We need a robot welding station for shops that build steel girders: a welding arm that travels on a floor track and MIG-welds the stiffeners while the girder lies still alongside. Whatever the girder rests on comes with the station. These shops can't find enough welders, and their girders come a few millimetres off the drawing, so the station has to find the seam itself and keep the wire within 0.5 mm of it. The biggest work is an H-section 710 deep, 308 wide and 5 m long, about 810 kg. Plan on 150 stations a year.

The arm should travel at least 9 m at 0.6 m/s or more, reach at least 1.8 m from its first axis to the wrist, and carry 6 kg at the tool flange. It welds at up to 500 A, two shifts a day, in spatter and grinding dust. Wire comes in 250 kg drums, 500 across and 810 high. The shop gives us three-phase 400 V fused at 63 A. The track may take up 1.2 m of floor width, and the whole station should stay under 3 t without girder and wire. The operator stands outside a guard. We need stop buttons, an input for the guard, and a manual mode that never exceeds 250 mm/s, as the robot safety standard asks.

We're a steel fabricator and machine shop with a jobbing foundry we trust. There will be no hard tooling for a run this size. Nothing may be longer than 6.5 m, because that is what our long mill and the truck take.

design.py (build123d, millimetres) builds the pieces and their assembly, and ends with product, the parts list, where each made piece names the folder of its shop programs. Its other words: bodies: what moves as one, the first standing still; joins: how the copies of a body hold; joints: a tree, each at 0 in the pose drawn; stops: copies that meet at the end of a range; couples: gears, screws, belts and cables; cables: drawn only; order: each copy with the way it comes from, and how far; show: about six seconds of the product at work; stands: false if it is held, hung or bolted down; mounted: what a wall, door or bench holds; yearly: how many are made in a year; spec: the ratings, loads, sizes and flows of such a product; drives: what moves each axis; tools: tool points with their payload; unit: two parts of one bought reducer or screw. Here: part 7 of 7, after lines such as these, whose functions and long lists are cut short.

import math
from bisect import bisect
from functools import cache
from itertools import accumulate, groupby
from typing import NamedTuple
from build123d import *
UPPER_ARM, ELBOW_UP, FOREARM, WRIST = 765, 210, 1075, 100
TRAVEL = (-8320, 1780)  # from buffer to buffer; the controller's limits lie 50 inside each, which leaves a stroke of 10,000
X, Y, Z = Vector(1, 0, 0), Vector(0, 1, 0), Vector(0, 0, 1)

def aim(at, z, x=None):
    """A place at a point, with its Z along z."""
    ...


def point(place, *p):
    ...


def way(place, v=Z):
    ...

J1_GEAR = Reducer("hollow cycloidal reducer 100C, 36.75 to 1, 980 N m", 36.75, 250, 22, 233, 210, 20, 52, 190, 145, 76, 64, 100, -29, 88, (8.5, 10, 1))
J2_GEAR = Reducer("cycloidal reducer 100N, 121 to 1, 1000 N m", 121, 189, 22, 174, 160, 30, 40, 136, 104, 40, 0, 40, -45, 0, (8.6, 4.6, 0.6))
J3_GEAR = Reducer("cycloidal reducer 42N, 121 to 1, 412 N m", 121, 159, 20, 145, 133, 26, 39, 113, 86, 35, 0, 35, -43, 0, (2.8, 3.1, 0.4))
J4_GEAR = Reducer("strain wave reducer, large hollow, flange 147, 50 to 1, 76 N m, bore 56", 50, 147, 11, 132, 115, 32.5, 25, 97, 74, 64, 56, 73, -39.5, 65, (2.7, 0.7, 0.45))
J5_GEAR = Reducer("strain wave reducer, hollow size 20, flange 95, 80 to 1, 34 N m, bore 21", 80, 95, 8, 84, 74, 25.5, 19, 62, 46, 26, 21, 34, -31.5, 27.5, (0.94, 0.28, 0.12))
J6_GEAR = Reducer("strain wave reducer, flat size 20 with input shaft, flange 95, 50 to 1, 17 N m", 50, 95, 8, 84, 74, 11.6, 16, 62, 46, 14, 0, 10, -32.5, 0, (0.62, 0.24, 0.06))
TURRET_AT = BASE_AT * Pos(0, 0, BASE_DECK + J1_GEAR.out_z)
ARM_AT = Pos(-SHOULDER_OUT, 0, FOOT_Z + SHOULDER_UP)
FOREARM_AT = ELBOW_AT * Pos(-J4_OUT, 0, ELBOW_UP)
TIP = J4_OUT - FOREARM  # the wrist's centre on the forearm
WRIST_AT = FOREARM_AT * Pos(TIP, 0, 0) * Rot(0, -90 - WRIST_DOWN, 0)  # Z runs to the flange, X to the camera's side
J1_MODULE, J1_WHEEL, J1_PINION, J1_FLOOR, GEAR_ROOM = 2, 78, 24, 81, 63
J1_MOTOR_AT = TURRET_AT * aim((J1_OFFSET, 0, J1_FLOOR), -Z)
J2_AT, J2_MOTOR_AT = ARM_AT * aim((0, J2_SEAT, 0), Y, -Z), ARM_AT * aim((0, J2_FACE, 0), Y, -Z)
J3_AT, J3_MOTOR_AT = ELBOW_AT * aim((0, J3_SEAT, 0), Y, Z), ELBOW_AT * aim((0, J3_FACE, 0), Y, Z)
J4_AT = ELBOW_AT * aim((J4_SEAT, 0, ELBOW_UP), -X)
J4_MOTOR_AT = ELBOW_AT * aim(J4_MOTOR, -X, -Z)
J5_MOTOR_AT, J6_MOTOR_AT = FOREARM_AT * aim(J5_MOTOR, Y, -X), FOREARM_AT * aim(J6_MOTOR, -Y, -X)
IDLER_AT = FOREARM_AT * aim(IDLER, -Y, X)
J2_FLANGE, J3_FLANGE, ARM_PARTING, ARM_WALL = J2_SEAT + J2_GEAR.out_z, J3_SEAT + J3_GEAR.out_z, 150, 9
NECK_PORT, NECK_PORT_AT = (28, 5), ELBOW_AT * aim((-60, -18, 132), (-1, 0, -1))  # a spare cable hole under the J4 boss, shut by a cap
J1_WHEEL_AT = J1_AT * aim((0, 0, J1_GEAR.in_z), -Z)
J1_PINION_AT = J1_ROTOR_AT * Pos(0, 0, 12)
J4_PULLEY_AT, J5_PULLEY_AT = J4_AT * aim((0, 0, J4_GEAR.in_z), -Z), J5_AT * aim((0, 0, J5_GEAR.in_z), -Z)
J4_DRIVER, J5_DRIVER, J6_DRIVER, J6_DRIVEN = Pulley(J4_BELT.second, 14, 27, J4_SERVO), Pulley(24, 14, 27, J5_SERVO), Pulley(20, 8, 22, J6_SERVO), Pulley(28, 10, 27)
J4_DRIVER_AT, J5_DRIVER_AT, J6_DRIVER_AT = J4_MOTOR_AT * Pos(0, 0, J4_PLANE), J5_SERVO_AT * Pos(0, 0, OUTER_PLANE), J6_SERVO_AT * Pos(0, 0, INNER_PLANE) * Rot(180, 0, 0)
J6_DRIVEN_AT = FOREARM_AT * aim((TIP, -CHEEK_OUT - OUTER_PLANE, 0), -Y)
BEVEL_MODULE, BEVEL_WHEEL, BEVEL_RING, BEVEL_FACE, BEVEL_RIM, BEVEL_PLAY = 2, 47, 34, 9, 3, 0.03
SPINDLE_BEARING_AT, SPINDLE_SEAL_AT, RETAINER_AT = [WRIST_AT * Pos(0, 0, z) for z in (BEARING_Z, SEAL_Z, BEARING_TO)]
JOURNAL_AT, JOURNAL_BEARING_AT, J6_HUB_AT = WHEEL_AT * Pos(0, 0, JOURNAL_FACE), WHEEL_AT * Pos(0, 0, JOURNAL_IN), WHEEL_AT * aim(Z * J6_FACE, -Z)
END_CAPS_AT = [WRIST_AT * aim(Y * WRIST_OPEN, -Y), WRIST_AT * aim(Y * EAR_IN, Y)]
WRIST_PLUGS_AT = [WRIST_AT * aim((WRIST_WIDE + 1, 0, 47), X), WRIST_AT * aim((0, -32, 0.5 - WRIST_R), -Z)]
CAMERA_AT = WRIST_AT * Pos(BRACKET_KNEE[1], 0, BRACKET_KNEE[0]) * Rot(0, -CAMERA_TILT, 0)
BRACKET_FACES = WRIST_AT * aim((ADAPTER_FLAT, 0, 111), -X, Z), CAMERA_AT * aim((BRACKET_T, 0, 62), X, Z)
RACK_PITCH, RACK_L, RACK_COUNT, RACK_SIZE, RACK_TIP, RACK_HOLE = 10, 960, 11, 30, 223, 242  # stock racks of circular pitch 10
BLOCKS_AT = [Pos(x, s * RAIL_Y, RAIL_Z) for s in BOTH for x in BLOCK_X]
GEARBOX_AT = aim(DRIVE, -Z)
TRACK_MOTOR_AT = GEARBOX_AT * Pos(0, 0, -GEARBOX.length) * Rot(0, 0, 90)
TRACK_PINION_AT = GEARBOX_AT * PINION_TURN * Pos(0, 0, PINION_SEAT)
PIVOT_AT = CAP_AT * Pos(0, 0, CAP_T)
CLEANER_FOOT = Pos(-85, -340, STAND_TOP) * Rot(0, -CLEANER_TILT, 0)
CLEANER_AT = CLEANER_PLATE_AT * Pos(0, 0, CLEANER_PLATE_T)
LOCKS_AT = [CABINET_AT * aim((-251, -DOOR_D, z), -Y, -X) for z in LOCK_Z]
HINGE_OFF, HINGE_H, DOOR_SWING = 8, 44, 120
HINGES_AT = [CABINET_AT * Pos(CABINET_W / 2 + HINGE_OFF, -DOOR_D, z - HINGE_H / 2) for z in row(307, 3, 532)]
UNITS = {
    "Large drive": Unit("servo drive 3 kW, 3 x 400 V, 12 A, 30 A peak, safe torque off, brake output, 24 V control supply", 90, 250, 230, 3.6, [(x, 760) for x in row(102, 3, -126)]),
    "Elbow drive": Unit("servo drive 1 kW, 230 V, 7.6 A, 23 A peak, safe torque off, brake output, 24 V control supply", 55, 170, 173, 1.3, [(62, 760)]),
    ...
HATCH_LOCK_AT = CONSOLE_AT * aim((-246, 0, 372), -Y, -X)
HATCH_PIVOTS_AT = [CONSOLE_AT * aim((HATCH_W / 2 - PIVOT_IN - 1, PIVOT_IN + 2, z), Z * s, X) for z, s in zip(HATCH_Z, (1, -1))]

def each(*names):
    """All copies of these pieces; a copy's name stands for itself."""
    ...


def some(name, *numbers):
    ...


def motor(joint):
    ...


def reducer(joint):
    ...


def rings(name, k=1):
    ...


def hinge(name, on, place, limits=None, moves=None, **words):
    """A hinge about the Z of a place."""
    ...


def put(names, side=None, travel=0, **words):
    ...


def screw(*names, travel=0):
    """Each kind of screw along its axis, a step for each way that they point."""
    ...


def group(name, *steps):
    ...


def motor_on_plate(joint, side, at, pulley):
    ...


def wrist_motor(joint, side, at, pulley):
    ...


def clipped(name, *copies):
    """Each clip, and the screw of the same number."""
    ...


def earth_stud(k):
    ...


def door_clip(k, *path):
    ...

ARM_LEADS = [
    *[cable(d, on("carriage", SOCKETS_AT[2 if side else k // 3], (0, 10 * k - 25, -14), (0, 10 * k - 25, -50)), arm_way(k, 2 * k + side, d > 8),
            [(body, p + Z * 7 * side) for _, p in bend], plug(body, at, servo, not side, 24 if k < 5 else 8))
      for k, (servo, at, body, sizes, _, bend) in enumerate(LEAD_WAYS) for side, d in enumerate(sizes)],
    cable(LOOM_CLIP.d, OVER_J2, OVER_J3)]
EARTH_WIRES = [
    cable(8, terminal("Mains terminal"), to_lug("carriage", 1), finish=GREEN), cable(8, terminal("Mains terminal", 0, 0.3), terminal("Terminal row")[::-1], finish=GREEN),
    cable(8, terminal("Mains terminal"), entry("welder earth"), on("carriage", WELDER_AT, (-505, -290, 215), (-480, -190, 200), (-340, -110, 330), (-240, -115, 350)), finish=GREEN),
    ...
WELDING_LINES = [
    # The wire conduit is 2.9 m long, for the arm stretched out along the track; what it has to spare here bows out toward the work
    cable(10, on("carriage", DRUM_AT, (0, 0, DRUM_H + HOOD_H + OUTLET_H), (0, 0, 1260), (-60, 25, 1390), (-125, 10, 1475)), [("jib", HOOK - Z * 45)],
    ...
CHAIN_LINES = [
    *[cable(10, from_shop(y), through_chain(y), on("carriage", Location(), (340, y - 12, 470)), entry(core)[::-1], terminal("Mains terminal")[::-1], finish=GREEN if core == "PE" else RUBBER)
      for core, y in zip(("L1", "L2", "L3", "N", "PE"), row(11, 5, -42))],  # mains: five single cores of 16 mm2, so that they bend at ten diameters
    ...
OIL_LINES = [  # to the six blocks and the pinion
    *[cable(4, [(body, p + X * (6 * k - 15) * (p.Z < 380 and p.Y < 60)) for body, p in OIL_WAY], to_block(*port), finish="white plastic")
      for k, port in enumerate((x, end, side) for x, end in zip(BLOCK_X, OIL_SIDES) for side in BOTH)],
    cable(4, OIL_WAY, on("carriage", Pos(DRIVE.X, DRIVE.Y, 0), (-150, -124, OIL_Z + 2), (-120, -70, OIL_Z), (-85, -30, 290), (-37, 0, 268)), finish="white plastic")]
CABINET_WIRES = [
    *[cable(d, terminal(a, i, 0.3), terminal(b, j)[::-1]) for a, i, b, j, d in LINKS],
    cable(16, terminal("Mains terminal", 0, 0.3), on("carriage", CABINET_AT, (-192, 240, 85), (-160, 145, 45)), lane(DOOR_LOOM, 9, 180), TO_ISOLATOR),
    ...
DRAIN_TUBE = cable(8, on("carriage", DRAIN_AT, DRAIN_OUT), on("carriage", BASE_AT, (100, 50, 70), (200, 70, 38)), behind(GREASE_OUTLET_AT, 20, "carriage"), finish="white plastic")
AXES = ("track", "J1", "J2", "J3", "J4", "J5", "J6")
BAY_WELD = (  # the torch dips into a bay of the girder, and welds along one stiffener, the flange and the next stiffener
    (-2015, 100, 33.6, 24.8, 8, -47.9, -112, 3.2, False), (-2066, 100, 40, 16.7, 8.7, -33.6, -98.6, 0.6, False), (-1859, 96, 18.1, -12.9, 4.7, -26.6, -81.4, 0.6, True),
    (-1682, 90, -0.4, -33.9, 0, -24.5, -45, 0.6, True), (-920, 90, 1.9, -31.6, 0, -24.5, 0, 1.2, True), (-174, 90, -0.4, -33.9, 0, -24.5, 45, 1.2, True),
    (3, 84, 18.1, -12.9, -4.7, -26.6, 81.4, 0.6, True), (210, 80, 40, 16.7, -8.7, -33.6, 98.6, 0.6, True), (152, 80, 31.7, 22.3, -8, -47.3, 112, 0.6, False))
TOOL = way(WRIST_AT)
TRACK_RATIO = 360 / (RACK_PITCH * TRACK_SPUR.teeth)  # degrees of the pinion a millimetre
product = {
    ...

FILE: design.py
    "joints": [
        {"name": "track", "type": "slide", "on": "frame", "moves": "carriage", "at": list(BLOCKS_AT[0].position), "axis": [1, 0, 0], "range": list(TRAVEL)},
        # The arm's own ranges; the controller's zones keep it off the cabinet, post, deck and its own camera, which some poses within them reach
        hinge("J1", "carriage", TURRET_AT, [-170, 170], "turret"),
        hinge("J2", "turret", ARM_AT * aim((0, J2_FLANGE, 0), -Y), [-100, 157], "upper arm"),
        hinge("J3", "upper arm", J3_AT, [-80, 90], "elbow"),
        hinge("J4", "elbow", J4_AT, [-155, 155], "forearm"),
        hinge("J5", "forearm", FOREARM_AT * aim((TIP, 0, 0), Y), [-105, 166], "wrist"),
        hinge("J6", "wrist", SPINDLE_BEARING_AT, [-220, 220], "tool"),
        hinge("track pinion", "carriage", GEARBOX_AT), hinge("track rotor", "carriage", TRACK_MOTOR_AT),
        hinge("J1 input", "turret", J1_WHEEL_AT), hinge("J1 rotor", "turret", J1_MOTOR_AT), hinge("J2 rotor", "turret", J2_MOTOR_AT), hinge("J3 rotor", "elbow", J3_MOTOR_AT),
        hinge("J4 input", "elbow", J4_AT), hinge("J4 rotor", "elbow", J4_MOTOR_AT), hinge("J5 input", "forearm", J5_PULLEY_AT), hinge("J5 rotor", "forearm", J5_MOTOR_AT),
        hinge("J6 input", "forearm", J6_DRIVEN_AT), hinge("J6 shaft", "wrist", JOURNAL_AT), hinge("J6 idler", "forearm", IDLER_AT), hinge("J6 rotor", "forearm", J6_MOTOR_AT),
        hinge("jib", "carriage", PIVOT_AT, lifts_off=True, holds_by="hand"),  # it swings free, and the wire conduit draws it round
        hinge("cabinet door", "carriage", HINGES_AT[0], [0, DOOR_SWING], after={"track": -600, "lower lock": 90, "upper lock": 90}, holds_by="hand"),
        hinge("console door", "frame", HATCH_PIVOTS_AT[0], [0, 95], after={"console lock": 90}, holds_by="hand"),
        *[hinge(name, on, at, [0, 90], holds_by=[f"Lock plug-{k}", f"Lock case-{k}"]) for k, (name, on, at) in
          enumerate((("lower lock", "cabinet door", LOCKS_AT[0]), ("upper lock", "cabinet door", LOCKS_AT[1]), ("console lock", "console door", HATCH_LOCK_AT)), 1)]],
    "stops": [
        {"joint": "track", "at": TRAVEL[0], "between": ["Striker-1", "Buffer-1"]}, {"joint": "track", "at": TRAVEL[1], "between": ["Striker-3", "Buffer-4"]},
        {"joint": "cabinet door", "at": 0, "between": ["Cabinet door-1", "Cabinet floor-1"]}, {"joint": "cabinet door", "at": DOOR_SWING, "between": ["Hinge door leaf-1", "Hinge pin leaf-1"]},
        {"joint": "console door", "at": 0, "between": ["Console door-1", "Door keeper-1"]}],
    "couples": [
        {"follows": "track pinion", "drive": "track", "ratio": -TRACK_RATIO, "between": ["Track pinion-1", "Rack-9"]},
        {"follows": "track rotor", "drive": "track pinion", "ratio": 10, "between": ["Gearbox input-1", "Gearbox output-1"], "unit": True},
        *[{"follows": f"{joint} {body}", "drive": joint, "ratio": sense * g.ratio, "between": [f"{joint} reducer input-1", f"{joint} reducer output-1"], "unit": True}
          for joint, body, g, sense in (("J1", "input", J1_GEAR, 1), ("J2", "rotor", J2_GEAR, -1), ("J3", "rotor", J3_GEAR, -1), ("J4", "input", J4_GEAR, -1), ("J5", "input", J5_GEAR, -1))],
        {"follows": "J1 rotor", "drive": "J1 input", "ratio": J1_WHEEL / J1_PINION, "between": ["J1 pinion-1", "J1 wheel-1"]},
        {"follows": "J4 rotor", "drive": "J4 input", "between": ["J4 motor pulley-1", "J4 pulley-1"], "belt": "J4 belt-1"},
        {"follows": "J5 rotor", "drive": "J5 input", "between": ["J5 motor pulley-1", "J5 pulley-1"], "belt": "J5 belt-1"},
        {"follows": "J6 shaft", "drive": "J6", "ratio": -BEVEL_RING / BEVEL_WHEEL, "between": ["Bevel wheel-1", "Bevel ring-1"]},
        {"follows": "J6 input", "drive": "J6 shaft", "ratio": -J6_GEAR.ratio, "between": ["J6 reducer input-1", "J6 reducer output-1"], "unit": True},
        {"follows": "J6 idler", "drive": "J6 input", "between": ["Idler pulley-1", "J6 shaft pulley-1"], "belt": "J6 wrist belt-1"},
        {"follows": "J6 rotor", "drive": "J6 idler", "between": ["J6 motor pulley-1", "Idler pulley-1"], "belt": "J6 motor belt-1"}],
    "drives": [  # the lesser of the motor through its gearing (80% cycloidal, 70% strain wave) and the reducer's own rating
        {"joint": joint, "by": [f"{joint.title()} stator-1", f"{joint.title()} rotor-1"], "rated": rated, "peak": peak, "speed": speed, "brake": True, **({"with": "J5"} if joint == "J6" else {})}
        for joint, rated, peak, speed in (("track", 4900, 11000, 667), ("J1", 980, 2450, 190), ("J2", 1000, 2500, 190), ("J3", 387, 1029, 190), ("J4", 74, 216, 400), ("J5", 34, 74, 385), ("J6", 11, 27, 700))],
    "tools": [{"on": "Tool flange-1", "at": list(point(WRIST_AT, 0, 0, WRIST)), "payload_kg": 6}],

    # Supply rails. 3 x 400 V with neutral and earth, fused 63 A in the shop, through the drag chain to the mains terminal, and through the main switch: to the power source (47 A, own breaker) and its cooler,
    # and through the 25 A breaker, the line filter and two contactors in series to the three large drives (track, J1, J2; 12 A, 30 A peak each; one DC bus and braking resistor).
    # 230 V through two 16 A breakers: the elbow drive (7.6 A, 23 A peak) and the three wrist drives (2.8 A, 10 A peak); and, ahead of the contactors, the power supply. 24 V, 20 A from that, through the
    # fuse block: the seven drives' control supply (3.5 A), controller and seam camera (1.7 A), safety relay and contactor coils (0.8 A), brake board (seven brakes, 3.6 A), fan (0.3 A), tower (0.2 A),
    # oil pump (1.3 A), cleaner valve (0.2 A), the brake release's charger (0.3 A), computer and monitor (3.6 A).
    # Each motor has a power lead (three phases, earth, and its brake's pair) from the terminal row: 42 of its 60 ways, and 10 more feed the drives. Its encoder lead comes straight from its drive.
    # The signal row takes 24 V, the console's lines, the arc lead and the cleaner's valve: 44 of its 48 ways. J1 to J3 go by the base's 40 A connector, J4 to J6 and the encoders by two of 16 A.
    # A battery in the base keeps the count of the arm's encoders, and one in the cabinet the track's, which is mastered against a buffer. Each drive works its own brake's relay on the brake board;
    # the brake release feeds any one brake from its own battery. The supply's earth, 16 mm2, lands on the mains terminal, and goes on to the mounting plate, the shell, the carriage, the deck,
    # the power source and the terminal row, and from there to door, base, turret, elbow and forearm; the bed has its own.
    # Welding current: power source, bundle, feeder, torch cable through the hollow J4 and J6, torch, arc, girder, work clamp, drag chain, power source.
    # The three stop buttons (door, console, pendant) lie in both channels of the safety relay. With the mode key at automatic, so does the guard socket (the cell's gate or light curtain); at manual the pendant's
    # enabling switch takes the guard's place, the arc is barred, and the controller jogs at 250 mm/s at most. The relay cuts the arc and has the drives brake at once; half a second later it drops their safe
    # torque off, the contactors and the brakes' supply. At the console, outside the guard, the blue button resets it and the white one asks for drive power. The green one on the door only starts the controller.
    # A bundle is drawn as one line
    "cables": [*ARM_LEADS, *WELDING_LINES, *CHAIN_LINES, *CABINET_WIRES, *EARTH_WIRES, *OIL_LINES, DRAIN_TUBE],
    # Screws on the arm and the track's drive take threadlocker; reducer faces, motor faces, covers and grease plugs take liquid gasket
    # J4's belt is hung round the cable tube before the reducer goes in; it is drawn onto both pulleys, and tried, through the window, while the motor's plate slides. The wrist's belts lie under the side covers
    "order": [
        put("Sleeper"), put("Bed beam", Z, 220), put("Splice plate-1", Z, 220), put("Splice plate-2", Z, 220), put("End plate", Z, 220), put("Trough stool", Z, 220), put("Chain trough", Z, 220),
        *[put(some("Rail strip", *range(first, 7, 2)) + some("Rack strip", *range(first, 7, 2)), Z, 30) for first in (1, 2)],
        put("Levelling foot", -Z, 70), put("Foot nut", Z, 50), *earth_stud(4), put("Splice pin", X, 50), *screw("Splice screw"), put("Splice nut", -X, 20),
        put(some("Rail", 2, 5), Z, 40), put(some("Rail", 1, 3, 4, 6), Z, 40), *screw("Rail screw"), *[put(some("Rack", *range(first, RACK_COUNT + 1, 2)), Z, 40) for first in (2, 1)], *screw("Rack screw"), put("Rack pin", Z, 45),
        put(some("Buffer", 1, 2), X, 25), put(some("Buffer", 3, 4), -X, 25), put(["Drag chain", "Chain head"], Z, 300), *screw("Chain foot screw"), put("Chain foot nut", -Z, 10), put("Guide block", X, 3300),
        put("Track cover", Z, 250), *screw("Track cover screw"),
        put(some("Foot housing", *range(1, 23, 2)), -Y, 130), put(some("Foot housing", *range(2, 23, 2)), Y, 130), *screw("Foot housing screw"),
        *[group(f"jack {k}", put(f"Jack screw-{k}"), put(f"Jack nut-{k}", Y, 25)) for k in (1, 2)],
        group("drive plate", put("Drive plate"), put("Jack block", Z, 20), put("@jack 1", -Y, 20), put("@jack 2", -Y, 20)),
        group("carriage", put("Carriage plate"), put("Pedestal", Z, 30), put("Arm pad", Z, 30), put(["Chain block", "Riser"], -Z, 30), put("Cross bar", -Z, 40), put("Carriage rib", -Z, 40),
              put(some("Striker", 1, 2), -X, 10), put(some("Striker", 3, 4), X, 10), put("Base pin", Z, 15), put("Earth lug-7", Z, 20), *screw("Earth screw"), put("@drive plate", path=[[0, 0, -20], [0, 70, 0], [0, 0, -200]]),
              put("Drive plate washer", Z, 10), *screw("Drive plate screw"), put(["Gearbox case", "Gearbox output", "Gearbox input"], Z, 120), *screw("Gearbox screw"),
              put("Track pinion", -Z, 60), put("Pinion washer", -Z, 10), put("Pinion screw", -Z, 35), put("Track pinion set screw", way(TRACK_PINION_AT, X), 20)),
        put("@carriage", Z, 220), *screw("Block screw"),
        group("deck", put("Deck"), put("Deck skirt-1", -Y, 30), put("Deck skirt-2", Y, 30), put("Deck end-1", -X, 30), put("Deck end-2", X, 30), put(["Drum ring", "Cleaner stand"], Z, 60),
              put("Cleaner post", way(CLEANER_FOOT), 340), put("Stand web", -Y, 4), put("Cleaner plate", Z, 30)),
        put("@deck", Z, 400), *screw("Deck screw", "Chain head screw", travel=70), put("Earth lug-6", Z, 20), *screw("Deck earth screw"),
        put(motor("Track"), Z, 70), *screw("Track motor screw"), put("Oil pump", Z, 60), *screw("Oil pump screw"),
        group("base", put("Base"), put("Cable guard", Z, 100), put("Stop pin", Z, 40), put("Stop sleeve", Z, 40)),
        group("J1 reducer", put(reducer("J1")), put("J1 pin", -Z, 15), put("J1 wheel", Z, 20), *screw("J1 wheel screw")),
        group("J1 motor", put(motor("J1")), put("J1 pinion", -Z, 50), put("J1 pinion set screw", way(J1_PINION_AT, X), 12)),
        group("loom grip", put("Loom plate"), put("Loom bush", Z, 10)),
        group("shoulder", put("Turret"), put("J1 seal", -Z, 80), put("@J1 reducer", -Z, 70), *screw("J1 case screw"), put("@base", -Z, 160), *screw("J1 output screw"), put("Drain elbow", -Z, 120),
              put(some("Grease plug", 1, 2), Z, 12), put("Loom spacer", Z, 30), put("@loom grip", path=[[0, 0, 24], [80, 0, 0], [0, 0, 300]]), *screw("Loom screw"),
              put("@J1 motor", Z, 400), *screw("J1 motor screw"), put("Turret eye", Z, 30), put("Grease plug-5", -Y, 12), *clipped("Loom clip", 1), *clipped("Bundle clip", 1)),
        put("@shoulder", Z, 60), *screw("Base screw"),
        group("panel", put("Connector panel"), *earth_stud(3), put(["Power socket", "Power plug"], X, 20), *[put([f"Loom socket-{k}", f"Loom plug-{k}"], X, 20) for k in (1, 2)], *screw("Socket screw"),
              put("Encoder battery", -X, 20), *screw("Battery screw"), put("Grease outlet", X, 25)),
        put("@panel", X, 40), *screw("Panel screw"),
        put("J2 seal", Y, 70), put(reducer("J2"), Y, 80), *screw("J2 case screw"), put(motor("J2"), -Y, 170), *screw("J2 motor screw", "J2 gear screw"), put("J2 pin", Y, 12),
        put("Upper arm", Y, 40), *screw("J2 output screw"), *clipped("Loom clip", 2), *clipped("Bundle clip", 2),
        group("J4 reducer", put(reducer("J4")), put("J4 pin", -X, 10), put("J4 pulley", X, 20), *screw("J4 pulley screw")), motor_on_plate("J4", -X, J4_DRIVER_AT, J4_DRIVER),
        group("elbow", put("Elbow"), put("Elbow cap", -way(NECK_PORT_AT), 12), put("J4 tube", -X, 170), put("J3 seal", Y, 70), put(reducer("J3"), Y, 80), *screw("J3 case screw"), put("J3 pin", Y, 12), put(motor("J3"), -Y, 100), *screw("J3 motor screw", "J3 gear screw"),
              put("Grease plug-6", -Y, 12), put("@J4 reducer", -X, 110), *screw("J4 case screw"), put("@J4 motor", X, 60), put("J4 belt", in_place="threaded"), *screw("J4 plate screw"),
              put("Belt cover", -Z, 12), *screw("Belt cover screw"), *clipped("Loom clip", 3)),
        put("@elbow", -Y, 40), *screw("J3 output screw"), put(some("Grease plug", 3, 4), Y, 12), put("Forearm", -X, 40), *screw("J4 output screw"), put("J4 liner", -X, 900), *screw("Liner screw"),
        put("Lead clip", path=[[0, 4, 0], [-55, 0, 35], [0, 150, 0]]), put("Loom clip screw-4", Y, 120),
        group("J5 reducer", put(reducer("J5")), put("J5 pin", -Y, 10), put("J5 pulley", Y, 20), *screw("J5 pulley screw")),
        put("@J5 reducer", Y, 50), *screw("J5 case screw"), group("ear", put("Wrist ear"), put(["Ear pin", "Diamond pin-1"], TOOL, 10)), put("@ear", path=[[0, -10, 0], list(TOOL * 130)]), *screw("J5 output screw"),
        group("spindle", put("Tool flange"), put("Flange pin", TOOL, 10), put("Retainer", -TOOL, 50), put(rings("Spindle bearing"), -TOOL, 40), put("Bevel ring", -TOOL, 40), *screw("Bevel ring screw")),
        group("journal", put("Journal"), put(rings("Journal bearing"), Y, 10), put("Bevel wheel", Y, 15)),
        group("wrist", put("Wrist body"), put("Spindle seal", TOOL, 40), put("@spindle", TOOL, 45), *screw("Retainer screw"), put("Journal shim", -Y, 10), put("@journal", -Y, 30), *screw("Journal screw"),
              *[put(f"Wrist plug-{k}", way(at), 10) for k, at in enumerate(WRIST_PLUGS_AT, 1)]),
        put("@wrist", TOOL, 130), *screw("Ear screw"),
        group("J6 reducer", put(reducer("J6")), put("J6 hub", Y, 10), *screw("J6 output screw"), put("Hub shim", Y, 12), put("J6 shaft pulley", -Y, 30), put("J6 shaft pulley set screw", way(J6_DRIVEN_AT, X), 12)),
        put("@J6 reducer", -Y, 50), *screw("J6 case screw"), *screw("Bevel wheel screw", travel=160),
        *[put(f"End cap-{k}", path=[list(way(at) * -10), [0, 0, 150]]) for k, at in enumerate(END_CAPS_AT, 1)],
        group("idler", put("Idler pulley"), put(rings("Idler bearing", 1), Y, 10), put(rings("Idler bearing", 2), -Y, 10), put("Idler stub", Y, 40), put("Stub washer", -Y, 10), *screw("Stub screw")),
        put("@idler", -Y, 20), *screw("Idler screw"), *wrist_motor("J5", Y, J5_DRIVER_AT, J5_DRIVER), *wrist_motor("J6", -Y, J6_DRIVER_AT, J6_DRIVER),
        put(["J5 belt", "J6 wrist belt", "J6 motor belt"], in_place="threaded"), put("Near cover", -Y, 45), put("Far cover", Y, 45), *screw("Near cover screw", "Far cover screw"),
        put("Torch adapter", TOOL, 20), *screw("Adapter screw"), put("Sensor pin", TOOL, 10),
        put(["Collision sensor", "Torch body", "Torch nut", "Torch neck", "Gas nozzle", "Contact tip"], TOOL, 20), *screw("Sensor screw"),
        group("camera", put("Camera bracket"), *[put([f"Bracket pin-{k}", f"Diamond pin-{k + 1}"], way(at), 12) for k, at in enumerate(BRACKET_FACES, 1)], put("Seam camera", way(CAMERA_AT, X), 20), *screw("Camera screw")),
        put("@camera", way(WRIST_AT, X), 20), *screw("Bracket screw"),
        group("hose bar", put("Bar foot"), put("Bar post", Z, 20), put("Hose bar", Z, 20), put("Hose clamp", Z, 20), *screw("Clamp screw")),
        put("@hose bar", Z, 20), *screw("Bar screw"), put("Feeder shelf", Z, 40), *screw("Shelf screw"), put(["Wire feeder", "Feeder motor"], Z, 40), *screw("Feeder screw"),
        put(["Torch cleaner", "Nozzle clamp"], way(CLEANER_AT), 20), *screw("Cleaner screw"), put("Spatter tray", -way(CLEANER_AT), 20), *screw("Tray screw"),
        group("post", put("Post foot"), put("Post", Z, 20), put("Post cap", Z, 20), put("Jib pivot", Z, 20)),
        put("@post", Z, 60), *screw("Post screw"), put("Water cooler", Z, 60), *screw("Cooler screw"), put("Power source", Z, 20), *screw("Power source screw"),
        group("fan", put("Fan"), put("Fan guard", X, 10), *screw("Fan guard screw")),
        group("mounting plate", put("Mounting plate"), *earth_stud(1), put(list(UNITS), -Y, 30), *screw("Unit screw"), put("Board spacer", -Y, 20), put("Brake board", -Y, 20), *screw("Board screw")),
        group("cabinet", put("Cabinet shell"), put("Cabinet floor", -Z, 80), put("Plate boss", -Y, 500), put("Hinge plate", path=[[-40, 0, 0], [0, -60, 0]]), put("Cabinet top", Z, 30), *earth_stud(5), *door_clip(1, [0, 0, 100], [0, -180, 0]),
              put(["Cable entry", "Brake release", "Filter frame"], -X, 10), *screw("Entry screw", "Release screw"), put("Entry nut", X, 15),
              put("@mounting plate", -Y, 500), *screw("Mounting plate screw"), put("@fan", path=[[40, 0, 0], [0, -300, 0]]), *screw("Fan screw"), put("Filter nut", path=[[30, 0, 0], [0, -300, 0]]),
              put("Filter mat", -X, 20), put("Filter grille", -X, 10), put("Cabinet eye", Z, 20), put("Eye nut", -Z, 20),
              put(["Tower foot", "Tower red lamp", "Tower green lamp", "Tower blue lamp", "Tower cap"], Z, 20), put("Tower nut", -Z, 20)),
        put("@cabinet", Z, 60), *screw("Cabinet screw", travel=100),
        group("cabinet door", put("Cabinet door"), *[put([f"Hinge door leaf-{k}", f"Hinge pin leaf-{k}"], -Y, 60) for k in (1, 2, 3)],
              put("Door seal", Y, 30), *earth_stud(2), *door_clip(2, [0, 40, 0]), put("Stop collar-1", -Y, 10), put(["Stop button-1", "Start button", "Isolator handle"], -Y, 20),
              put(["Stop contacts-1", "Start contacts", "Isolator"], Y, 30), *screw("Isolator screw"), *[put([f"Lock case-{k}", f"Lock plug-{k}"], Y, 40) for k in (1, 2)], put("Lock bezel", -Y, 10)),
        put("@cabinet door", path=[[12, 0, 0], [0, -120, 0]]), *screw("Hinge screw"),
        put("Wire drum", Z, 180), put(["Hood band", "Hood", "Hood outlet"], Z, 50),
        group("jib", put("Jib"), put("Jib cap-1", Y, 15), put("Jib cap-2", -Y, 15), put(["Balancer", "Balancer hook"], -Z, 20), *screw("Balancer screw")), put("@jib", Z, 50),
        group("console front", put("Console front"), put("Console door", -Y, 30), put("Lower door pivot", -Z, 12), put("Upper door pivot", Z, 12), put("Door keeper", Y, 40)),
        group("console", put("Console back"), put("Weld nut", -Y, 10), put("@console front", Z, 30), put("Button side", -X, 20), put("Console side", X, 20), put("Console top", Z, 20),
              put(["Lock case-3", "Lock plug-3"], path=[[0, 60, 0], [90, 0, 0], [0, 300, 0]]), put("Lock plate", -Y, 10), put("Computer", path=[[0, 0, 120], [0, 300, 0]]),
              put("Console grommet", Y, 10), put(["Desk grommet", "Stop collar-2"], Z, 20), put("Stop button-2", Z, 20), put("Stop contacts-2", path=[[0, 0, -160], [-90, 0, 0], [0, 200, 0]]),
              put("Guard socket", Y, 20), put("Guard socket nut", path=[[0, -15, 0], [0, 0, 150], [0, 200, 0]]), put(["Drive button", "Reset button", "Mode key", "Pendant socket"], -X, 20),
              put(["Drive contacts", "Reset contacts", "Mode contacts"], path=[[130, 0, 0], [0, 290, 0], [0, 0, -200], [0, 300, 0]]),
              put(["Pendant socket nut", "Console terminals"], path=[[130, 0, 0], [0, 300, 0]]), *screw("Terminal box screw"), put("Pendant", -X, 20),
              put("Service cover", Y, 10), *screw("Service cover screw")),
        put("@console", -Y, 60), put(["Monitor", "Screen"], Z, 20), put(["Keyboard", "Mouse"], Z, 20),
        put("Trestle foot", Z, 20), put("Trestle web", Z, 20), put("Trestle flange", Z, 20), put("Trestle horn", -Y, 20), put("Trestle end", Y, 20), put("Girder", Z, 100), put("Work clamp", Y, 20)],
    "show": [{"move": dict(zip(AXES, pose)), "seconds": seconds, "steady": welding} for *pose, seconds, welding in BAY_WELD],
    # The building's anchors hold the sleepers down on their feet, and the trestles; the console only stands on the floor
    "mounted": each("Levelling foot", "Trestle foot", "Console back"), "stands": False,
    "spec": {"grams": 2700000, "volts": 400}}
